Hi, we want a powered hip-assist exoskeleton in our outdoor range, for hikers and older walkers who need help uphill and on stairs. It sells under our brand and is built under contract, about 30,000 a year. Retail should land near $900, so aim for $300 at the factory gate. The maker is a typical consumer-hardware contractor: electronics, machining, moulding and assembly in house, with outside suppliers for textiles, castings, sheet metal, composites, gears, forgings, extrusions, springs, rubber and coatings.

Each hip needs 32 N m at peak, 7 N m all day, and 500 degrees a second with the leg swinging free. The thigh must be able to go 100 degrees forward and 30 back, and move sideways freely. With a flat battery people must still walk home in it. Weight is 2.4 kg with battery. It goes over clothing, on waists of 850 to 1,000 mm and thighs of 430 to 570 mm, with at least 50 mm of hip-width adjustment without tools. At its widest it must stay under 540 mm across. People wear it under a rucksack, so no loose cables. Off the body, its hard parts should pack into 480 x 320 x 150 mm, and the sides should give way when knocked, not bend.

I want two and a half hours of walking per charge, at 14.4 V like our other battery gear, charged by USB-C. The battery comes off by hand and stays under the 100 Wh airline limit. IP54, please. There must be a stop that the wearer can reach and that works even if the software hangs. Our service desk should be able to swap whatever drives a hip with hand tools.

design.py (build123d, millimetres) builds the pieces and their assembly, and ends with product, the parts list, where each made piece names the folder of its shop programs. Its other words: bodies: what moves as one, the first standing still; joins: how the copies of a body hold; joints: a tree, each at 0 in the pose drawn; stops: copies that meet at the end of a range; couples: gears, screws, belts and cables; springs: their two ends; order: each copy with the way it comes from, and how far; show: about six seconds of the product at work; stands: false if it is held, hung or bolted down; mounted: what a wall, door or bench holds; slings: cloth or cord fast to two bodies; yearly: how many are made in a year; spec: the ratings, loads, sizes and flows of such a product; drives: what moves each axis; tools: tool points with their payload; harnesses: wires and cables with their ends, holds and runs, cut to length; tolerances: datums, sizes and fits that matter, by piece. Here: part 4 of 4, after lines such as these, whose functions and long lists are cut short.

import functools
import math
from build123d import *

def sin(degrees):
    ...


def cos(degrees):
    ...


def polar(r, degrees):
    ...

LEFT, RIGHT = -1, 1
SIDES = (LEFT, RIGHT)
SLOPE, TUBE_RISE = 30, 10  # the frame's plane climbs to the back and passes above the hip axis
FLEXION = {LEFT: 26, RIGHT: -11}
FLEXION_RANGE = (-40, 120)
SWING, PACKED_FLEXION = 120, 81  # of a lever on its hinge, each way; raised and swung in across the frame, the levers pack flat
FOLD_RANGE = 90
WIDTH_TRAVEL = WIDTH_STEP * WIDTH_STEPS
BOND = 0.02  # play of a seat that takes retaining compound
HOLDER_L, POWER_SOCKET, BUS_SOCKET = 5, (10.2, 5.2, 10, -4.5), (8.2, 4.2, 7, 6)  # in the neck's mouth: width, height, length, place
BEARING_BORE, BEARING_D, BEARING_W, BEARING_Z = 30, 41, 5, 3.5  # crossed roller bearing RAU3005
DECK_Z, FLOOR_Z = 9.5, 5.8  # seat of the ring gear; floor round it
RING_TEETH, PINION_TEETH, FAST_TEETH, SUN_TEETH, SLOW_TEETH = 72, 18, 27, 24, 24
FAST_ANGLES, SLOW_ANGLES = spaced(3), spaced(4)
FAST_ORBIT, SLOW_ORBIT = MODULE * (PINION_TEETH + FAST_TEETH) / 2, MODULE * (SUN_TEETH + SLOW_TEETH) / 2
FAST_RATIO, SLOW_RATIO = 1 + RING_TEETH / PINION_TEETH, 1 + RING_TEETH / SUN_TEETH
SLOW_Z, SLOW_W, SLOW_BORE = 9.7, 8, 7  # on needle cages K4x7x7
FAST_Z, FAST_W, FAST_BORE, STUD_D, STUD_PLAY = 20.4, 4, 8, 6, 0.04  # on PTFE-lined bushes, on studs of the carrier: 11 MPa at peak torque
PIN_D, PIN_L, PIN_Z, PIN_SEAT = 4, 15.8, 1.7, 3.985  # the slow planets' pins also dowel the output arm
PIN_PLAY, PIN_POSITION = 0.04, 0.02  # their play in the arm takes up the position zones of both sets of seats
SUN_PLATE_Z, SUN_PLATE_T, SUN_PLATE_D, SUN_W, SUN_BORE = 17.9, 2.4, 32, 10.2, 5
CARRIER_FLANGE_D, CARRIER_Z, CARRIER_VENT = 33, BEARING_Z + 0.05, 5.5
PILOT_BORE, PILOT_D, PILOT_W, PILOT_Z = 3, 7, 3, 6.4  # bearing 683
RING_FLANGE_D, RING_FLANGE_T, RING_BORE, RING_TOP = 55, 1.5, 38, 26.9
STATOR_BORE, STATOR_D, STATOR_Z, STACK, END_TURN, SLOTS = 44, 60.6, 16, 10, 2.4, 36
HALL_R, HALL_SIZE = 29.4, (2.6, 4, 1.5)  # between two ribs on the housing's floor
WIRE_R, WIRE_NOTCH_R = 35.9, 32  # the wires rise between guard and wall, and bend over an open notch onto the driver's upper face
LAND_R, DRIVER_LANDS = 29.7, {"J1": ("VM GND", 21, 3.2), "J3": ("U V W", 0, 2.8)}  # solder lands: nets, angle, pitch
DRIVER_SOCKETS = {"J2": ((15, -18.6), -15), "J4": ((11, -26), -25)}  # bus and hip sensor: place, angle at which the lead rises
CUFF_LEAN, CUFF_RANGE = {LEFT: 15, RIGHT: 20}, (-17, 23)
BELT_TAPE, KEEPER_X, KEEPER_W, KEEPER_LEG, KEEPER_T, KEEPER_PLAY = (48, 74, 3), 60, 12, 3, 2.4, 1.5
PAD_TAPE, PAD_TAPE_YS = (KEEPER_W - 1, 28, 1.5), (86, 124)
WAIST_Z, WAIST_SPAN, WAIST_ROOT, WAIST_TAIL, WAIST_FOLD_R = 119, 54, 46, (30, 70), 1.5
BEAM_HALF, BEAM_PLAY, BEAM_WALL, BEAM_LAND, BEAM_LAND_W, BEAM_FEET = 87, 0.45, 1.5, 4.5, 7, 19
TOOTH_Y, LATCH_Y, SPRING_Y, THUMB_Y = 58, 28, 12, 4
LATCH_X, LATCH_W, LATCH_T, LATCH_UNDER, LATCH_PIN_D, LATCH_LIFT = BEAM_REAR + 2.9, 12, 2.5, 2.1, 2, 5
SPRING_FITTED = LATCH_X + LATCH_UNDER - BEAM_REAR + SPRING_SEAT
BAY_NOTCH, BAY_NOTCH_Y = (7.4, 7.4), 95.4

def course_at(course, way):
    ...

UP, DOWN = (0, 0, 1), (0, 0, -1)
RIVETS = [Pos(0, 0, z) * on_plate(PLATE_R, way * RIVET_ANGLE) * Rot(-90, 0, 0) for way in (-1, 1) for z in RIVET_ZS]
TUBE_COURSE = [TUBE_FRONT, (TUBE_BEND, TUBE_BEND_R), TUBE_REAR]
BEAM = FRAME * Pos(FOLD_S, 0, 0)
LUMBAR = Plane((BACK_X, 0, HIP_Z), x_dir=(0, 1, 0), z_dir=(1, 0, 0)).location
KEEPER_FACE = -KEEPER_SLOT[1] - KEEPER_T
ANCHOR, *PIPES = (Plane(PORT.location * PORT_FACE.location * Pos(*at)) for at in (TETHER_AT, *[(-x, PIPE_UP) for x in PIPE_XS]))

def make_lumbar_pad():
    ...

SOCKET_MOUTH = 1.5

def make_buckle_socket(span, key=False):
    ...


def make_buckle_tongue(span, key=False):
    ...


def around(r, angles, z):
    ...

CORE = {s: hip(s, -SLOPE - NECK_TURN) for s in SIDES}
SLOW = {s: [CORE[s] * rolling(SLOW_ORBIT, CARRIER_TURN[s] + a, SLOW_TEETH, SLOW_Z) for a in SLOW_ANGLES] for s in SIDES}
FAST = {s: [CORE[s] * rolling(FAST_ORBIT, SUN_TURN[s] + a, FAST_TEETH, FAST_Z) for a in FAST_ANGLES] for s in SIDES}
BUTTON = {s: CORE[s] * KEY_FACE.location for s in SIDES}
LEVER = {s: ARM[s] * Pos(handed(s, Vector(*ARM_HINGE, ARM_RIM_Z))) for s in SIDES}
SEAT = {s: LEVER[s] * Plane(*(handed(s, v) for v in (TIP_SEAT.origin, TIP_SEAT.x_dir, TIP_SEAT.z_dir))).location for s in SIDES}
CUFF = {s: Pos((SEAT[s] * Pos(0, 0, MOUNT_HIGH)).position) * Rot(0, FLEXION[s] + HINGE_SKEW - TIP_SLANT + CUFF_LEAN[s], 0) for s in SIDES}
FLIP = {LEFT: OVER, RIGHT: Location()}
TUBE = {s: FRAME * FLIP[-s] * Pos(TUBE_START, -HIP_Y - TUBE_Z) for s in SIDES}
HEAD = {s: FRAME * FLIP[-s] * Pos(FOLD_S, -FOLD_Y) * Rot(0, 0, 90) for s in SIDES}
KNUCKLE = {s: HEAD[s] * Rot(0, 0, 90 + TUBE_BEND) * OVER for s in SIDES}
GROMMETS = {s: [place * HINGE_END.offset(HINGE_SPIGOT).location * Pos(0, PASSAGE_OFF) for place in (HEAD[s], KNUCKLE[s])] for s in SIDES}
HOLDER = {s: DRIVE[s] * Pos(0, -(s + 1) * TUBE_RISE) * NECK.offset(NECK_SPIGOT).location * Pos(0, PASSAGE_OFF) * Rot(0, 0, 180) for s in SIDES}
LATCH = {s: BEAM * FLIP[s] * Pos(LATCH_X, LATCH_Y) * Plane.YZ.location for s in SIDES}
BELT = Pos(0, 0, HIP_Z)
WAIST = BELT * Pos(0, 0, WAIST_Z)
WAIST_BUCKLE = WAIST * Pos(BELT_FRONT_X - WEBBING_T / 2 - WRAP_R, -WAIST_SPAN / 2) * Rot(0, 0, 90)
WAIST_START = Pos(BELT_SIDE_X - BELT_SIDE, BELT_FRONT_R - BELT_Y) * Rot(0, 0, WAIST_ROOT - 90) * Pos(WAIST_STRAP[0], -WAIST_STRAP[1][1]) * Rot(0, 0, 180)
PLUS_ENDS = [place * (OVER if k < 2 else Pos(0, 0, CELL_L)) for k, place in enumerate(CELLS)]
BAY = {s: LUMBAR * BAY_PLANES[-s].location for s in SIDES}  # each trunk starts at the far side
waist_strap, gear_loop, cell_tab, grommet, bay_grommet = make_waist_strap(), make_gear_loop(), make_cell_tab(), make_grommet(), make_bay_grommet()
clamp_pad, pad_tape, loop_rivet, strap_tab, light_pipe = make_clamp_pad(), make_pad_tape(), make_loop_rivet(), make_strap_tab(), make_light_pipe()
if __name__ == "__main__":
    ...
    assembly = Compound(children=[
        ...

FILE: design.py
        *[WAIST * FLIP[-s] * WAIST_START * waist_strap for s in SIDES],  # Waist strap
        WAIST_BUCKLE * make_buckle_socket(WAIST_SPAN),  # Waist buckle socket-1
        WAIST_BUCKLE * make_buckle_tongue(WAIST_SPAN),  # Waist buckle tongue-1
        *[LUMBAR * Pos(s * KEEPER_X, y, KEEPER_FACE) * pad_tape for s in SIDES for y in PAD_TAPE_YS],  # Pad tape
        BELT * make_lumbar_pad(),  # Lumbar pad-1
    ])


# ---------------------------------------------------------------- product
HAND = {LEFT: "left", RIGHT: "right"}
TO_FRONT, TO_REAR = [-1, 0, 0], [1, 0, 0]


def at(place, *point):
    return [round(v, 3) for v in (place * Pos(*(point or (0, 0, 0)))).position]


def way(place, *direction):
    return [round(v, 5) for v in (place * Pos(*direction)).position - place.position]


def copies(name, count, first=1):
    return [f"{name}-{first + k}" for k in range(count)]


def several(side, name, count):
    return copies(name, count, 1 + count * (side == RIGHT))


def one(side, name):
    """A side's copy; a name in small letters is that of a handed piece."""
    return f"{HAND[side].title()} {name}-1" if name.islower() else several(side, name, 1)[0]


def each(side, *names):
    return [one(side, name) for name in names]


def made(material, finish, *names, **more):
    return {name: {"folder": name.lower().replace(" ", "_"), "material": material, "finish": finish, **more} for name in names}


def bought(what, *names, **more):
    return {name: {"bought": what, **more} for name in names}


def put(what, origin=None, travel=45):
    step = {"put": what if isinstance(what, list) else [what]}
    return step | ({"in_place": origin} if isinstance(origin, str) else {"from": origin, "travel": travel} if origin else {})


def pin_seats(z, **more):
    return [{"at": at(place), "position": PIN_POSITION, **more} for place in around(SLOW_ORBIT, SLOW_ANGLES, z)]


def bodies(s):
    hand = HAND[s]
    return {
        f"{hand} latch": each(s, "Width latch", "Latch tooth"),
        f"{hand} slide": each(s, "Width slide", "Hinge head", "Slide pin") + several(s, "Fold pin", 2) + several(s, "Grommet", 2)[:1],
        f"{hand} side": each(s, "Fold knuckle", "Knuckle screw", "Side tube", "housing", "Cap", "Cap seal", "Heat pad", "Driver board", "Wire guard", "Hip sensor", "Output bearing outer",
                             "Ring gear", "Stator", "Gear cover", "Thrust plate", "Rotor bearing outer", "Socket holder", "Power socket", "Bus socket", "belt hanger", "belt tab", "Clamp plate", "Clamp pad")
        + several(s, "Button", 1) + several(s, "Fold bush", 2) + several(s, "Cap screw", 4) + several(s, "Cover screw", 3) + several(s, "Neck washer", 2) + several(s, "Belt screw", 3)
        + several(s, "Cap washer", 4) + several(s, "Driver screw", 3) + several(s, "Ring screw", 6) + several(s, "Ring dowel", 2) + several(s, "Neck screw", 2) + several(s, "Grommet", 2)[1:],
        f"{hand} output": each(s, "Output carrier", "Output bearing inner", "Pilot bearing outer", "output arm", "Ring magnet") + several(s, "Slow pin", 4) + several(s, "Flange screw", 6)
        + several(s, "Lever bush", 2) + several(s, "Thrust washer", 5),
        f"{hand} sun": each(s, "Sun carrier", "Sun gear"),
        f"{hand} rotor": each(s, "Rotor", "Rotor hub", "Pinion", "Encoder magnet", "Rotor bearing inner", "Pilot bearing inner"),
        **{f"{hand} slow planet {k + 1}": list(pair) for k, pair in enumerate(zip(several(s, "Slow planet", 4), several(s, "Needle cage", 4)))},
        **{f"{hand} fast planet {k + 1}": list(pair) for k, pair in enumerate(zip(several(s, "Fast planet", 3), several(s, "Planet bush", 3)))},
        f"{hand} lever": each(s, "lever", "Lever pin", "Lever clip", "Cuff mount") + several(s, "Lever washer", 2) + several(s, "Mount screw", 2),
        f"{hand} cuff": each(s, "Cuff plate", "Cuff pin", "Front pad", "Cuff foam", "Cuff band", "Left cuff panel", "Right cuff panel", "Ladder lock", "Cuff buckle socket", "Cuff buckle tongue")
        + each(s, "Lower cuff piping", "Upper cuff piping") + several(s, "Buckle loop", 2) + several(s, "Loop rivet", 4) + several(s, "Cuff strap", 2) + several(s, "Strap tab", 2),
    }

def joints(s):
    def joint(name, on, moves, place, axis, kind="hinge", **more):
        return {"name": f"{HAND[s]} {name}", "type": kind, "on": on if on == "frame" else f"{HAND[s]} {on}", "moves": f"{HAND[s]} {moves}", "at": at(place), "axis": axis, **more}

    across = [0, 1, 0]
    return [
        joint("latch", "frame", "latch", LATCH[s], way(LATCH[s], 0, -1, 0), range=[0, LATCH_LIFT]),
        joint("width", "frame", "slide", BEAM * Pos(0, s * TOOTH_Y), [0, s, 0], "slide", range=[0, WIDTH_TRAVEL], after={f"{HAND[s]} latch": LATCH_LIFT}, holds_by=each(s, "Latch tooth", "Width slide")),
        joint("fold", "slide", "side", HEAD[s], way(HEAD[s], 0, 0, -1), range=[0, FOLD_RANGE], holds_by="hand",  # worn, the hips hold it open; one side folds right in, or both part of the way
              after={f"{HAND[s]} hip": -SLOPE - FLEXION[s], f"{HAND[-s]} hip": 60 - FLEXION[-s]}),
        joint("hip", "side", "output", CORE[s] * Pos(0, 0, BEARING_Z + BEARING_W / 2), across, range=[end - FLEXION[s] for end in FLEXION_RANGE]),
        # These two swing freely between their stops; the thigh in the cuff moves and holds them
        joint("abduction", "output", "lever", LEVER[s], way(LEVER[s], s, 0, 0), range=[-SWING, SWING], holds_by="load",  # to pack, it is swung in under the belt and past the other lever
              after={f"{HAND[s]} hip": PACKED_FLEXION - FLEXION[s], f"{HAND[-s]} hip": FLEXION_RANGE[1] - FLEXION[-s]}),
        joint("cuff tilt", "lever", "cuff", CUFF[s], across, range=[end - CUFF_LEAN[s] for end in CUFF_RANGE], holds_by="load"),
        joint("sun", "side", "sun", CORE[s] * Pos(0, 0, SUN_PLATE_Z), across),
        joint("rotor", "side", "rotor", CORE[s] * Pos(0, 0, RING_TOP), across),
        *[joint(f"slow planet {k + 1}", "output", f"slow planet {k + 1}", place * Pos(0, 0, SLOW_W / 2), across) for k, place in enumerate(SLOW[s])],
        *[joint(f"fast planet {k + 1}", "sun", f"fast planet {k + 1}", place * Pos(0, 0, FAST_W / 2), across) for k, place in enumerate(FAST[s])],
    ]


def couples(s):
    def couple(follows, drive, ratio, *between):
        return {"follows": f"{HAND[s]} {follows}", "drive": f"{HAND[s]} {drive}", "ratio": ratio, "between": list(between), "planet": True}

    slow, fast = several(s, "Slow planet", 4), several(s, "Fast planet", 3)
    return [
        *[couple(f"slow planet {k + 1}", "hip", -RING_TEETH / SLOW_TEETH, copy, one(s, "Ring gear")) for k, copy in enumerate(slow)],
        couple("sun", "hip", SLOW_RATIO, one(s, "Sun gear"), slow[0]),
        *[couple(f"fast planet {k + 1}", "sun", -RING_TEETH / FAST_TEETH, copy, one(s, "Ring gear")) for k, copy in enumerate(fast)],
        couple("rotor", "sun", FAST_RATIO, one(s, "Pinion"), fast[0]),
    ]


def stops(s):
    ends = [("latch", (0, LATCH_LIFT), [one(s, "Width latch"), "Back beam-1"]), ("width", (0, WIDTH_TRAVEL), each(s, "Width slide", "Stop screw")),
            ("fold", (0, FOLD_RANGE), each(s, "Fold knuckle", "Hinge head")), ("abduction", (-SWING, SWING), each(s, "lever", "output arm")),
            ("cuff tilt", [end - CUFF_LEAN[s] for end in CUFF_RANGE], each(s, "Cuff plate", "lever")), ("hip", [end - FLEXION[s] for end in FLEXION_RANGE], each(s, "output arm", "housing"))]
    return [{"joint": f"{HAND[s]} {name}", "at": value, "between": between} for name, values, between in ends for value in values]


def joins(s):
    pairs = {
        "press": [("Pilot bearing outer", "Output carrier"), ("Pinion", "Rotor hub"), ("Rotor", "Rotor hub"), ("Stator", "Ring gear"), ("Cuff pin", "Cuff plate"), ("Slide pin", "Hinge head"),
                  ("Latch tooth", "Width latch"), ("Lever pin", "lever")],
        "snap": [("Lever clip", "Lever pin"), ("Button", "Cap")],
        "glue": [("Output bearing outer", "housing"), ("Output bearing inner", "Output carrier"), ("Rotor bearing outer", "Gear cover"), ("Rotor bearing inner", "Rotor hub"),
                 ("Sun gear", "Sun carrier"), ("Encoder magnet", "Rotor hub"), ("Ring magnet", "output arm"), ("Hip sensor", "housing"), ("Wire guard", "housing"),
                 ("Socket holder", "housing"), ("Power socket", "Socket holder"), ("Bus socket", "Socket holder"), ("Heat pad", "Cap"), ("Side tube", "Fold knuckle"),
                 ("Width slide", "Hinge head"), ("Front pad", "Cuff plate"), ("Clamp pad", "Clamp plate"), ("belt foam", "belt wing")],
        "sew": [*[(name, "Cuff band") for name in ("Cuff foam", "Left cuff panel", "Right cuff panel", "Lower cuff piping", "Upper cuff piping")],
                *[(name, "belt wing") for name in ("belt panel", "belt tab", "belt strip", "Gear loop", "Waist strap", "Belt tape", "lower piping", "upper piping")]],
    }
    pressed = [("Ring dowel", 2, "housing"), ("Slow pin", 4, "Output carrier"), ("Lever bush", 2, "output arm"), ("Fold bush", 2, "Fold knuckle"), ("Fold pin", 2, "Hinge head")]
    (outer_loop, inner_loop), (outer_strap, inner_strap) = (several(s, name, 2)[::-s] for name in ("Buckle loop", "Cuff strap"))
    return [
        *[[*each(s, *pair), how] for how, some in pairs.items() for pair in some],
        *[[copy, one(s, seat), "press"] for name, count, seat in pressed for copy in several(s, name, count)],
        *[[copy, seat, "press"] for copy, seat in zip(several(s, "Grommet", 2), each(s, "Hinge head", "Fold knuckle"))],
        *[[copy, seat, "press"] for copy, seat in zip(several(s, "Planet bush", 3), several(s, "Fast planet", 3))],
        [one(s, "Belt tape"), "Lumbar lid-1", "glue"],
        [one(s, "Latch pin"), "Back beam-1", "press"], [one(s, "Bay grommet"), "Lumbar housing-1", "press"],
        *[[strap, other, "sew"] for strap, tab in zip(several(s, "Cuff strap", 2), several(s, "Strap tab", 2)) for other in (one(s, "Cuff band"), tab)],
        *[[rivet, one(s, "Cuff plate"), "stake"] for rivet in several(s, "Loop rivet", 4)],
        [outer_loop, one(s, "Ladder lock"), "sew"], [inner_loop, one(s, "Cuff buckle socket"), "sew"],  # each loop is sewn to itself, round the buckle's bar
        [outer_strap, one(s, "Ladder lock"), "tie"], [inner_strap, one(s, "Cuff buckle tongue"), "tie"],
        [one(s, "Waist strap"), "Waist buckle socket-1" if s == LEFT else "Waist buckle tongue-1", "tie"],
    ]


def on_drive(s, *spots):
    """Points (radius, angle, z) in a drive."""
    return [at(CORE[s], *polar(r, angle), z) for r, angle, z in spots]


def harnesses(s):
    def lands(ref):
        return {"board": one(s, "Driver board"), "ref": ref, "out": way(CORE[s], *polar(1, DRIVER_LANDS[ref][1]), 0), "after": board_on}

    def plug(ref):
        return {"board": one(s, "Driver board"), "ref": ref, "after": board_on}

    def socket(name, size, by, end, **more):
        """The mouth (1) or the back (-1) of a socket in the neck."""
        return {"on": one(s, name), "by": by, "at": at(HOLDER[s], size[3], 0, SOCKET_MOUTH - size[2] * (end < 0)), "out": way(HOLDER[s], 0, 0, end), "row": way(HOLDER[s], 1, 0, 0), **more}

    def leads(name, point, out, row):
        return {"on": one(s, name), "by": "lead", "at": at(CORE[s], *point), "out": way(CORE[s], *out), "row": way(CORE[s], *row), "pitch": 1.27}

    def waves(across, spots):
        """The slack that lets the plugs reach out of the side tube."""
        return [at(TUBE[s] * course_at(TUBE_COURSE, run), 0, across, -s * high) for run, high in spots]

    power, bus = ("J2", "J3") if s == RIGHT else ("J4", "J5")
    hand, board_on = HAND[s].title(), several(s, "Driver screw", 3)[-1]
    signals = list(enumerate((("CANH", "yellow"), ("CANL", "green"), ("KEY", "white"), ("LIGHT", "orange")), 1))
    feed, talk, sense = DRIVER_LANDS["J1"][1], DRIVER_SOCKETS["J2"][1], DRIVER_SOCKETS["J4"][1]
    return [
        {"name": f"{hand} trunk", "after": several(s, "Grommet", 2)[-1],
         "ends": {"power": {"board": "Main board-1", "ref": power, "after": "Board screw-4"}, "bus": {"board": "Main board-1", "ref": bus, "after": "Board screw-4"},
                  "drive power": socket("Power socket", POWER_SOCKET, "XT30", 1), "drive bus": socket("Bus socket", BUS_SOCKET, "PicoBlade 4", 1)},
         "holds": {"fork": {"by": one(s, "Bay grommet"), "at": at(BAY[s], 0, BAY_NOTCH[1] / 2, 0), "along": [0, s, 0], "after": "Board screw-4"},
                   **{name: {"by": copy, "at": at(place, 0, 0, -1.5), "along": way(place, 0, 0, 1)} for name, copy, place in zip(("head", "knuckle"), several(s, "Grommet", 2), GROMMETS[s])}},
         "runs": [{"via": ["power", 75, at(LUMBAR, -s * 64, 63, 7), at(LUMBAR, -s * 73, 76, 8), at(LUMBAR, -s * 65, 93, 8), "fork"], "cover": "twisted"},
                  {"via": ["bus", 65, at(LUMBAR, -s * 58, 73, 7), at(LUMBAR, -s * 68, 82, 8), at(LUMBAR, -s * 61, 93, 8), "fork"], "cover": "twisted"},
                  {"via": ["fork", 152, at(BEAM, -22, -s * 22, s * 2.5), at(BEAM, -11, 0, s * 2.5), at(BEAM, -1, s * 20, s * 2), "head"], "cover": "braid"},
                  {"via": ["head", 86, at(HEAD[s], 0, -1.5, 0), "knuckle"], "cover": "braid"},
                  {"via": ["knuckle", 170, *waves(-3, ((140, 12), (116, -12), (92, 12), (70, -8))), "drive power"], "cover": "twisted"},
                  {"via": ["knuckle", 188, *waves(2.5, ((140, -12), (116, 12), (92, -12), (70, 10), (52, -7))), "drive bus"], "cover": "twisted"}],
         "wires": [[f"VM_{hand.upper()}", "power.2", "drive power.2", "AWG18 red PTFE", 4], ["GND", "power.1", "drive power.1", "AWG18 black PTFE", 4],
                   *[["MODE" if (s, net) == (LEFT, "KEY") else net, f"bus.{pin}", f"drive bus.{pin}", f"AWG28 {colour} PTFE", 0.05] for pin, (net, colour) in signals]]},
        {"name": f"{hand} supply lead", "after": one(s, "Power socket"), "ends": {"socket": socket("Power socket", POWER_SOCKET, "solder", -1, pitch=5), "driver": lands("J1")},
         "runs": [{"via": ["socket", 46 - 2 * s, *on_drive(s, (46, 8, 19.4), (37, 13, 19.6), (WIRE_R, feed - 3, 26), (WIRE_R, feed, 33)), "driver"], "dressed": True, "cover": "bonded"}],
         "wires": [["VM", "socket.2", "driver.1", "AWG18 red PTFE", 4], ["GND", "socket.1", "driver.2", "AWG18 black PTFE", 4]]},
        {"name": f"{hand} bus lead", "after": one(s, "Power socket"), "ends": {"socket": socket("Bus socket", BUS_SOCKET, "lead", -1, pitch=1.25), "driver": plug("J2")},
         "runs": [{"via": ["socket", 62 + 2 * s, *on_drive(s, (46, -8, 19.4), (37, -12, 19.6), (WIRE_R, talk, 26), (WIRE_R, talk, 32), (33, talk - 10, 34.8)), "driver"], "dressed": True, "cover": "twisted"}],
         "wires": [[net, f"socket.{pin}", f"driver.{pin}", f"AWG28 {colour} PTFE", 0.05] for pin, (net, colour) in signals]},
        {"name": f"{hand} phases", "after": one(s, "Stator"), "ends": {"stator": leads("Stator", (27.6, 0, STATOR_Z - END_TURN), (cos(35), 0, -sin(35)), (0, 1, 0)), "driver": lands("J3")},
         "runs": [{"via": ["stator", 32, *on_drive(s, (32, 0, 11.9), (35.2, 0, 13.4), (WIRE_R, 0, 18), (WIRE_R, 0, 33)), "driver"], "dressed": True, "cover": "bonded"}],
         "wires": [[net, f"stator.{pin}", f"driver.{pin}", f"AWG22 {colour} PTFE", 4.5] for pin, (net, colour) in enumerate(zip("UVW", ("blue", "green", "yellow")), 1)]},
        {"name": f"{hand} hip sensor lead", "after": one(s, "Hip sensor"),
         "ends": {"sensor": leads("Hip sensor", (HALL_R, -1, FLOOR_Z + HALL_SIZE[2]), (0, -cos(30), sin(30)), (1, 0, 0)) | {"pitch": 0.8}, "driver": plug("J4")},
         "runs": [{"via": ["sensor", 54, *on_drive(s, (31, -15, 9.5), (35, sense + 2, 13), (WIRE_R, sense, 19), (WIRE_R, sense, 31), (33.5, sense - 9, 34.6), (31.5, sense - 22, 34.8)), "driver"],
                   "dressed": True, "cover": "twisted"}],
         "wires": [[net, f"sensor.{pin}", f"driver.{pin}", f"AWG30 {colour} PTFE", 0.01] for pin, (net, colour) in enumerate((("+3V3", "red"), ("GND", "black"), ("HIP", "white")), 1)]},
    ]


def group(s, name, *steps):
    return {"group": f"{HAND[s]} {name}", "steps": list(steps)}


def hinge_steps(s):
    """Hinge, slide and latch of one side. The trunk is passed through the open hinge before its grommets go in."""
    out, inward, hand = [0, s, 0], [0, -s, 0], f"@{HAND[s]}"
    return [
        group(s, "knuckle", put(one(s, "Fold knuckle")), *[put(copy) | {"path": [way(HEAD[s], 0, 0, -8 * w), way(KNUCKLE[s], -30, 0, 0)]} for w, copy in zip(SIDES, several(s, "Fold bush", 2))]),
        group(s, "hinge", put(one(s, "Hinge head")), put(f"{hand} knuckle", way(KNUCKLE[s], 1, 0, 0)), *[put(copy, way(HEAD[s], 0, 0, w)) for w, copy in zip(SIDES, several(s, "Fold pin", 2))],
              *[put(copy, way(place, 0, 0, 1)) for copy, place in zip(several(s, "Grommet", 2), GROMMETS[s])], put(one(s, "Width slide"), inward), put(one(s, "Slide pin"), way(HEAD[s], 0, 1, 0))),
        group(s, "rocker", put(one(s, "Width latch")), put(one(s, "Latch tooth"), way(BEAM, -1, 0, 0))),
        put(f"{hand} hinge", out, 90), *[put(copy, way(BEAM, -1, 0, 0)) for copy in each(s, "Stop washer", "Stop screw")],
        *[put(copy, way(BEAM, 1, 0, 0)) for copy in (one(s, "Latch spring"), f"{hand} rocker")], put(one(s, "Latch pin"), way(BEAM, 0, 0, 1)),
    ]


def drive_steps(s):
    """One drive is built, shut, run and leak-tested on the bench; then it is plugged to its trunk and goes into the side tube."""
    out, inward, hand = [0, s, 0], [0, -s, 0], f"@{HAND[s]}"
    planets = list(enumerate(zip(several(s, "Fast planet", 3), several(s, "Planet bush", 3)), 1))
    return [
        group(s, "carrier", put(one(s, "Output carrier")), put(each(s, "Pilot bearing outer", "Pilot bearing inner"), out), put(several(s, "Slow pin", 4), out),
              put(each(s, "Output bearing outer", "Output bearing inner"), inward)),
        group(s, "first stage", put(one(s, "Sun carrier")), put(one(s, "Sun gear"), inward)),
        *[group(s, f"planet {k}", put(wheel), put(bush, out)) for k, (wheel, bush) in planets],
        group(s, "rotor set", put(one(s, "Gear cover")), put(each(s, "Rotor bearing outer", "Rotor bearing inner"), inward), put(one(s, "Rotor hub"), out), put(one(s, "Pinion"), inward),
              put(one(s, "Rotor"), inward), put(one(s, "Encoder magnet"), out)),
        group(s, "cover", put(one(s, "Cap")), put(one(s, "Heat pad"), inward), put(one(s, "Button"), way(BUTTON[s], 0, 0, 1))),
        group(s, "drive", put(one(s, "housing")), put(several(s, "Ring dowel", 2), out), put(one(s, "Hip sensor"), out), put(one(s, "Socket holder"), way(HOLDER[s], 0, 0, 1)),
              put(each(s, "Power socket", "Bus socket"), way(HOLDER[s], 0, 0, 1)), put(f"{hand} carrier", out), put(one(s, "Ring gear"), out), put(several(s, "Ring screw", 6), out),
              put(several(s, "Thrust washer", 5), out), put(several(s, "Needle cage", 4), out), put(several(s, "Slow planet", 4), out), put(f"{hand} first stage", out),
              *[put(f"{hand} planet {k}", out) for k, _ in planets], put(one(s, "Thrust plate"), out), put(one(s, "Stator"), out), put(one(s, "Wire guard"), out), put(f"{hand} rotor set", out),
              put(several(s, "Cover screw", 3), out), put(one(s, "Driver board"), out), put(several(s, "Driver screw", 3), out), put(one(s, "Cap seal"), out), put(f"{hand} cover", out),
              put(several(s, "Cap washer", 4), inward), put(several(s, "Cap screw", 4), inward)),
        put(one(s, "Side tube"), way(KNUCKLE[s], 1, 0, 0)), put(one(s, "Knuckle screw"), way(KNUCKLE[s], 0, 1, 0)), put(f"{hand} drive", way(BEAM, -1, 0, 0)),
        put(one(s, "belt hanger"), inward), put(several(s, "Neck washer", 2), inward), put(several(s, "Neck screw", 2), inward),
    ]


def leg_steps(s):
    """Output arm, lever and cuff of one side. All of the cuff's seams are sewn flat, before its plate comes near."""
    out, inward, hand, rear = [0, s, 0], [0, -s, 0], f"@{HAND[s]}", way(CUFF[s], 1, 0, 0)
    outer_loop, inner_loop = several(s, "Buckle loop", 2)[::-s]
    return [
        group(s, "thigh pad", put(one(s, "Cuff band")), *[put(copy, [0, w, 0]) for name in ("Strap tab", "Cuff strap") for w, copy in zip(SIDES, several(s, name, 2))],
              put(one(s, "Left cuff panel"), [0, -1, 0]), put(one(s, "Right cuff panel"), [0, 1, 0]), put(one(s, "Cuff foam"), way(CUFF[s], -1, 0, 0), 100),
              put(one(s, "Lower cuff piping"), way(CUFF[s], *DOWN)), put(one(s, "Upper cuff piping"), way(CUFF[s], *UP))),
        group(s, "outer buckle", put(one(s, "Ladder lock")), put(outer_loop, "threaded")),
        group(s, "inner buckle", put(each(s, "Cuff buckle socket", "Cuff buckle tongue")), put(inner_loop, "threaded")),
        group(s, "brace", put(one(s, "Cuff plate")), put(f"{hand} outer buckle", out, 70), put(f"{hand} inner buckle", inward, 70),
              *[put(copy, way(CUFF[s] * place, *DOWN), 20) for copy, place in zip(several(s, "Loop rivet", 4), RIVETS)], put(one(s, "Front pad"), rear), put(f"{hand} thigh pad", "threaded")),
        group(s, "leg", put(one(s, "lever")), put(one(s, "Cuff mount"), way(SEAT[s], 0, 0, 1)),
              put(several(s, "Mount screw", 2), way(SEAT[s], 0, 0, 1)), put(f"{hand} brace", rear), put(one(s, "Cuff pin"), out), put(one(s, "output arm"), way(LEVER[s], 0, -s, 0)),
              *[put(copy, way(LEVER[s], w, 0, 0), 9) for w, copy in zip(SIDES, several(s, "Lever bush", 2))], put(several(s, "Lever washer", 2), out),
              put(one(s, "Lever pin"), way(LEVER[s], -1, 0, 0)), put(one(s, "Lever clip"), out), put(one(s, "Ring magnet"), out)),
        put(f"{hand} leg", inward, 20), put(several(s, "Flange screw", 6), inward),
    ]


def belt_steps(s):
    """The wing is sewn flat, before its foam goes on; its end is fed under the keeper."""
    out, inward = [0, s, 0], [0, -s, 0]
    return [group(s, "wing", put(one(s, "belt wing")), put(one(s, "Waist strap"), TO_FRONT), *[put(copy, out) for copy in each(s, "belt panel", "belt tab", "belt strip", "Gear loop")],
                  put(one(s, "belt foam"), inward, 170), put(one(s, "lower piping"), list(DOWN), 70), put(one(s, "upper piping"), list(UP))),
            put(one(s, "Belt tape"), TO_FRONT), put(f"@{HAND[s]} wing", "threaded"), put(one(s, "Clamp plate"), inward), put(several(s, "Belt screw", 3), inward),
            put(one(s, "Clamp pad"), inward)]


FRAME_GREY, DRIVE_GREY, BLACK, CLOTH_BLACK, CLOTH_GREY = "#4b5468 anodised aluminium", "#262c35 paint", "#222327 plastic", "#19191d fabric", "#7a7c88 fabric"
MOTOR = "frameless outer-rotor brushless motor 66 x 10, 36N42P, 14.4 V, 135 rpm/V, 0.45 N m rated, 1.8 N m peak"
BEARING_POLYMER = "PA6-GF30"  # a self-lubricating bearing grade
PIPING = "cloth-covered foam piping 4 mm, by the metre"
CROSSED = "crossed roller bearing RAU3005UU 30x41x5, sealed"

product = {
    "name": "Hip-assist walking exoskeleton",
    "yearly": 30000,
    "pieces": {
        **made("aluminium A380", DRIVE_GREY, "Left housing", "Right housing", "Cap", "Fold knuckle", "Hinge head"),
        **made("aluminium A380", "aluminium", "Rotor hub"),
        **made("aluminium 7075-T6", FRAME_GREY, "Left output arm", "Right output arm", "Left lever", "Right lever"),
        **made("aluminium 7075-T6", "aluminium", "Output carrier"),
        **made("aluminium 6061-T6", "aluminium", "Gear cover"),
        **made("aluminium 6061-T6", FRAME_GREY, "Side tube", "Width slide", "Back beam"),
        **made("alloy steel 42CrMo4", "steel", "Ring gear"),
        **made("case-hardening steel 16MnCr5", "steel", "Pinion", "Fast planet", "Sun gear", "Slow planet"),
        **made("sintered steel", "steel", "Sun carrier"),
        **made("stainless steel 304", "stainless steel", "Latch spring"),
        **made("stainless steel 303", "stainless steel", "Latch tooth"),
        **made("stainless spring steel 301", "stainless steel", "Thrust plate"),
        **made("acetal (POM)", BLACK, "Slide shoe"),
        **made("card", "#3f6b5a paper", "Cell ring", "Cell barrier"),  # self-adhesive fish paper
        **made("copper", "copper", "Cell tab"),
        **made("PA6-GF30", BLACK, "Cuff plate", "Cuff mount", "Width latch", "Left belt hanger", "Right belt hanger", "Clamp plate", "Wire guard", "Socket holder", "Lumbar housing", "Lumbar lid"),
        **made("PC-ABS V0", "#46484f plastic", "Battery shell", "Battery lid"),
        **made("silicone", "clear", "Button"),  # slightly milky, so that it glows
        **made("silicone", "grey silicone", "Heat pad"),  # self-adhesive and filled to conduct heat
        **made("silicone", "black silicone", "Grommet", "Bay grommet", "Port cover"),
        **made("foam", "black foam", "Lid gasket", "Contact seal", "Cell pad"),  # self-adhesive closed-cell EPDM
        **made("FR4", "green", "Driver board", "Main board", "Battery board"),
        **made("foam", CLOTH_BLACK, "Lumbar pad", "Left belt foam", "Right belt foam", "Cuff foam", "Front pad", "Clamp pad"),  # mesh-faced EVA
        **made("fabric", CLOTH_BLACK, "Left belt wing", "Right belt wing", "Cuff band", "Waist strap", "Cuff strap", "Strap tab", "Buckle loop"),  # nylon cloth (loop-faced on the cuffs), polyester webbing and hook tape
        **made("fabric", CLOTH_GREY, "Left belt panel", "Right belt panel", "Left cuff panel", "Right cuff panel"),
        **made("fabric", "#2c2d35 fabric", "Left belt tab", "Right belt tab", "Left belt strip", "Right belt strip"),
        **made("fabric", "#d9662a fabric", "Gear loop"),
        **bought(MOTOR, "Stator", grams=88, finish="copper"),
        **bought(MOTOR, "Rotor", grams=45, finish="blackened steel"),
        **bought(CROSSED, "Output bearing outer", "Output bearing inner", grams=10, finish="steel"),
        **bought("ball bearing 618/8 shielded 8x16x4", "Rotor bearing outer", grams=2.2, finish="steel"),
        **bought("ball bearing 618/8 shielded 8x16x4", "Rotor bearing inner", grams=1, finish="steel"),
        **bought("BEARING 683", "Pilot bearing outer", "Pilot bearing inner"),
        **bought("needle roller cage K4x7x7", "Needle cage", grams=0.5, finish="steel"),
        **bought("flanged plain bush 6x8x6, fibre-filled polymer, 80 MPa", "Fold bush", grams=0.3, material=BEARING_POLYMER, finish="black plastic"),
        **bought("plain bush 5x6x7, fibre-filled polymer, 80 MPa", "Lever bush", grams=0.1, material=BEARING_POLYMER, finish="black plastic"),
        **bought("thrust washer 5x8x0.5, fibre-filled polymer", "Lever washer", grams=0.02, material=BEARING_POLYMER, finish="black plastic"),
        **bought("MAGNET 6x2.5", "Encoder magnet"),  # magnetised across its diameter
        **bought("bonded ring magnet 58x52x1.5, diametral, with a flat", "Ring magnet", grams=4.5, finish="dark grey"),
        **bought("wrapped plain bush 6x8x4, PTFE-lined bronze, 140 MPa", "Planet bush", grams=0.6, material="phosphor bronze", finish="bronze"),
        **bought("hardened thrust washer 4x10x0.2", "Thrust washer", grams=0.1, material="spring steel", finish="steel"),
        **bought("connector XT30U-M, 15 A, 30 A in pulses", "Power socket", grams=1, finish="yellow plastic"),
        **bought("PicoBlade wire-to-wire socket, 4 pins, with leads", "Bus socket", grams=0.2, finish="white plastic"),
        **bought("hook and loop patch 48x74, 20 N/cm2 in shear, self-adhesive hooks", "Belt tape", grams=2.2, material="fabric", finish=CLOTH_BLACK),
        **bought("linear Hall sensor DRV5055, 3.3 V", "Hip sensor", grams=0.1, finish="black plastic"),
        **bought("panel light pipe 1.9x1.8, for a 2 mm hole", "Light pipe", grams=0.01, material="PC", finish="clear"),
        **bought("ORING 76x1", "Cap seal"),
        **bought("lithium-ion cell 21700, 3.6 V 5000 mAh, 30 A, 50 A in pulses", "Cell", grams=69, material="steel DC01", finish="#3a7d5c plastic"),
        **bought("battery blade plug, 4 pins at 5 mm, 30 A", "Battery plug", grams=4, finish="black plastic"),
        **bought("battery blade socket, 4 pins at 5 mm, 30 A, bottom entry", "Battery socket", grams=3, finish="black plastic"),
        **bought("side-release buckle 38 mm", "Waist buckle socket", "Waist buckle tongue", grams=10, material="acetal (POM)", finish=BLACK),
        **bought("short quick-release buckle 38 mm", "Cuff buckle socket", "Cuff buckle tongue", grams=5, material="acetal (POM)", finish=BLACK),
        **bought("self-adhesive hook and loop patch 11x28", "Pad tape", grams=0.2, material="fabric", finish=CLOTH_BLACK),
        **bought("semi-tubular rivet 3x6, flat head 8", "Loop rivet", grams=0.15, material="aluminium 5052-H32", finish="black anodised aluminium", set=True),
        **bought(PIPING, "Left lower piping", "Right lower piping", "Left upper piping", "Right upper piping", grams=0.9, material="foam", finish=CLOTH_BLACK),
        **bought(PIPING, "Lower cuff piping", "Upper cuff piping", grams=0.6, material="foam", finish=CLOTH_BLACK),
        **bought("ladder lock 38 mm", "Ladder lock", grams=7, material="acetal (POM)", finish=BLACK),
        # Every machine screw has a pre-applied coat that locks and seals its thread, and all pins but the planets' are stainless
        **bought("NYLON M2", "Cap washer"), **bought("NYLON M3", "Stop washer"), **bought("ISO7380 M3x10", "Stop screw", "Neck screw"), **bought("ISO7380 M3x5", "Knuckle screw"), **bought("ISO7380 M3x6", "Mount screw"),
        **bought("ISO7380 M3x8", "Beam screw"), **bought("ISO7380 M2.5x6", "Ring screw"), **bought("ISO4762 M2x20", "Cap screw"), **bought("ISO7045 M1.6x4", "Driver screw", "Cover screw"),
        **bought("ISO10642 M2.5x8", "Flange screw"), **bought("TAPPING 2.9x9.5", "Lid screw"), **bought("TAPPING 2.2x6.5", "Board screw"),
        **bought("countersunk tapping screw ISO 7050 ST2.9x13", "Belt screw", material="stainless steel 304", finish="stainless steel", grams=0.6,
                 threads=[{"male": True, "d": 2.9, "pitch": -1.1, "from": [0, 0, -1.7], "to": [0, 0, -13]}]),
        **bought("ISO7089 M3", "Neck washer", "Beam washer"),
        **bought("ISO2338 2x16", "Latch pin"), **bought("ISO2338 3x5", "Slide pin"), **bought("ISO2338 2.5x6", "Ring dowel"),
        **bought("dowel pin with extractor thread ISO 8733 6x16", "Fold pin", material="stainless steel 303", finish="stainless steel", grams=2.8),
        **bought("headed hinge pin 5x39 with clip groove, hardened and ground", "Lever pin", material="stainless steel 420", finish="stainless steel", grams=6.6), **bought("DIN6799 4", "Lever clip"),
        **bought("hinge pin 3x30, knurled at one end", "Cuff pin", material="stainless steel 303", finish="stainless steel", grams=1.7),
        **bought("needle roller 4x15.8 G2, 0 to -0.002", "Slow pin", material="bearing steel 100Cr6", finish="steel", grams=1.6),
    },
    "bodies": {"frame": ["Back beam-1"], **bodies(LEFT), **bodies(RIGHT)},
    "joins": [*joins(LEFT), *joins(RIGHT), ["Lid gasket-1", "Lumbar lid-1", "glue"], ["Contact seal-1", "Lumbar housing-1", "glue"], ["Cell pad-1", "Battery socket-1", "glue"],
              *[[pipe, "Battery shell-1", "glue"] for pipe in copies("Light pipe", len(PIPES))],
              ["Port cover-1", "Battery shell-1", "snap"],  # pulled out by hand for charging
              *[[tape, face, "glue"] for tape in copies("Pad tape", 4) for face in ("Lumbar lid-1", "Lumbar pad-1")],
              ["Battery plug-1", "Main board-1", "solder"], ["Battery socket-1", "Battery board-1", "solder"], ["Battery lid-1", "Battery shell-1", "weld"], ["Battery lid-1", "Lumbar housing-1", "snap"],
              *[[cell, "Battery shell-1", "glue"] for cell in copies("Cell", 4)], *[[f"Cell ring-{k}", f"Cell-{k}", "glue"] for k in range(1, 5)], ["Cell barrier-1", "Cell-1", "glue"],
              *[join for k, tab in enumerate(copies("Cell tab", 8)) for join in ([tab, f"Cell-{k // 2 + 1}", "weld"], [tab, "Battery board-1", "solder"])]],
    "joints": joints(LEFT) + joints(RIGHT),
    "couples": couples(LEFT) + couples(RIGHT),
    "stops": stops(LEFT) + stops(RIGHT),
    "springs": [{"copy": one(s, "Latch spring"), "from": ["frame", at(LATCH[s], SPRING_Y - LATCH_Y, 0, LATCH_UNDER - SPRING_FITTED)],
                 "to": [f"{HAND[s]} latch", at(LATCH[s], SPRING_Y - LATCH_Y, 0, LATCH_UNDER)]} for s in SIDES],
    "slings": [[copy, "frame", f"{HAND[s]} side"] for s in SIDES for copy in each(s, "belt wing", "lower piping")],  # the wing and its sewn lower edge run to the tab, and fold with the side
    # 1.8 N m x 20 x 0.9 = 32 N m at 25 A; 14.4 V x 135 rpm/V / 20 = 580 degrees a second
    "drives": [{"joint": f"{HAND[s]} hip", "by": each(s, "Stator", "Rotor"), "rated": 8, "peak": 32, "speed": 570} for s in SIDES],
    # VBAT: 14.4 V from the pack through its 30 A fuse and protection switches, 8 A without end, 50 A for a moment.
    # VM_LEFT, VM_RIGHT: VBAT through the main board's switch and a slow 8 A fuse each, 4 A without end, 25 A for a moment; by the AWG18 trunks (9 A) and the necks' sockets to the drivers.
    # +3V3: a step-down converter on the main board, behind a 0.5 A fuse, and on each driver, 0.2 A. +8V: a regulator on each driver for its gates, 20 mA.
    # Each motor hangs on its driver's bridge by the phases, each hip sensor on its ADC by its lead; the rotor's angle chip is on the driver. There are no brakes or fans.
    # The right button pulls KEY low through the right trunk, the left one MODE through the left trunk. LIGHT, from the main board's unswitched logic, feeds the red light in each.
    # Stop: KEY clears a latch at once and without the firmware, as does a hung controller: the main switch opens and stays open, and both hips coast.
    # MODE: a short press changes mode or level. Held for 1 s, it sets the latch again through the unswitched logic, but never while KEY is low.
    # Braking charges the pack. When that is full, the drivers brake into their own windings; over 18 V a comparator shuts each bridge off.
    # Both hips take the same driver, whose KEY pin meets MODE in the left trunk.
    "harnesses": harnesses(LEFT) + harnesses(RIGHT),
    "tools": [{"on": one(s, "Cuff plate"), "at": at(CUFF[s]), "payload_kg": 0} for s in SIDES],
    "order": [
        put("Back beam-1"), *[put(one(s, "Slide shoe")) | {"path": [way(BEAM, 0, 0, -2 * s), [0, 2 * BEAM_HALF + 5, 0]]} for s in SIDES],
        put("Lumbar housing-1", way(BEAM, -1, 0, 0)), put(copies("Beam washer", 2), way(BEAM, -1, 0, 0)), put(copies("Beam screw", 2), way(BEAM, -1, 0, 0)),
        put(copies("Bay grommet", 2), TO_FRONT), put("Contact seal-1", TO_REAR),
        *hinge_steps(LEFT), *hinge_steps(RIGHT), *drive_steps(LEFT), *drive_steps(RIGHT),
        {"group": "controller", "steps": [put("Main board-1"), put("Battery plug-1", TO_REAR)]}, put("@controller", TO_FRONT), put(copies("Board screw", 4), TO_FRONT),
        {"group": "lid", "steps": [put("Lumbar lid-1"), put("Lid gasket-1", TO_REAR)]}, put("@lid", TO_FRONT), put(copies("Lid screw", 8), TO_FRONT),
        *leg_steps(LEFT), *leg_steps(RIGHT), *belt_steps(LEFT), *belt_steps(RIGHT),
        put(copies("Pad tape", 4), TO_FRONT), put("Lumbar pad-1", TO_FRONT),
        put(["Waist buckle socket-1", "Waist buckle tongue-1"], TO_FRONT),
        *[{"group": f"cell {k}", "steps": [put(f"Cell-{k}"), put(f"Cell ring-{k}", way(PLUS_ENDS[k - 1], 0, 0, 1)), put(f"Cell tab-{2 * k - 1}", [0, -1, 0]), put(f"Cell tab-{2 * k}", [0, 1, 0])]}
          for k in range(1, 5)],
        {"group": "shell", "steps": [put("Battery shell-1"), put(copies("Light pipe", len(PIPES)), way(LUMBAR * ANCHOR.location, *DOWN))]},
        {"group": "battery", "steps": [put("Battery board-1"), put("Battery socket-1", TO_REAR), put("Cell pad-1", TO_REAR), *[put(what, TO_REAR) for what in ("@cell 1", "@cell 2", "Cell barrier-1", "@cell 3", "@cell 4")],
                                       put("@shell", TO_REAR), put("Battery lid-1", TO_FRONT), put("Port cover-1", [0, 0, -1])]},
        put("@battery", TO_REAR),
    ],
    "show": [
        {"move": {"left hip": -42, "right hip": 45, "left cuff tilt": 5, "right cuff tilt": -5}, "seconds": 1},
        {"move": {"left hip": 8, "right hip": -5, "left cuff tilt": -2, "right cuff tilt": 2}, "seconds": 1},
        {"move": {"left hip": -46, "right hip": 80, "right abduction": 6}, "seconds": 1.2},
        {"move": {"left hip": 44, "right hip": -8, "left abduction": 6, "right abduction": 0}, "seconds": 1.2},
        {"move": {"left hip": -26, "right hip": 11, "left abduction": 24, "right abduction": 24, "left cuff tilt": 0, "right cuff tilt": 0}, "seconds": 1},
        {"move": {"left hip": 0, "right hip": 0, "left abduction": 0, "right abduction": 0}, "seconds": 1},
    ],
    # The four pin seats of each piece are finished in one set-up of the mill, and gauged
    "tolerances": {
        "Output carrier": {"datums": [[*polar(SLOW_ORBIT, 45), CARRIER_Z], [(BEARING_BORE - BOND) / 2, 0, PILOT_Z]], "features": pin_seats(PILOT_Z)},
        **{f"{hand.title()} output arm": {"datums": [[*polar(SLOW_ORBIT, 45), BEARING_Z]], "features": pin_seats((PIN_Z + BEARING_Z) / 2, size="H8")} for hand in HAND.values()},
    },
    "stands": False,
    "mounted": ["Lumbar pad-1"],  # the wearer carries it by pad, belt and cuffs
    "spec": {"grams": 2400, "volts": 14.4, "ip": 54, "loads": [{"joint": f"{HAND[s]} hip", "newton_metres": 32} for s in SIDES]},
}
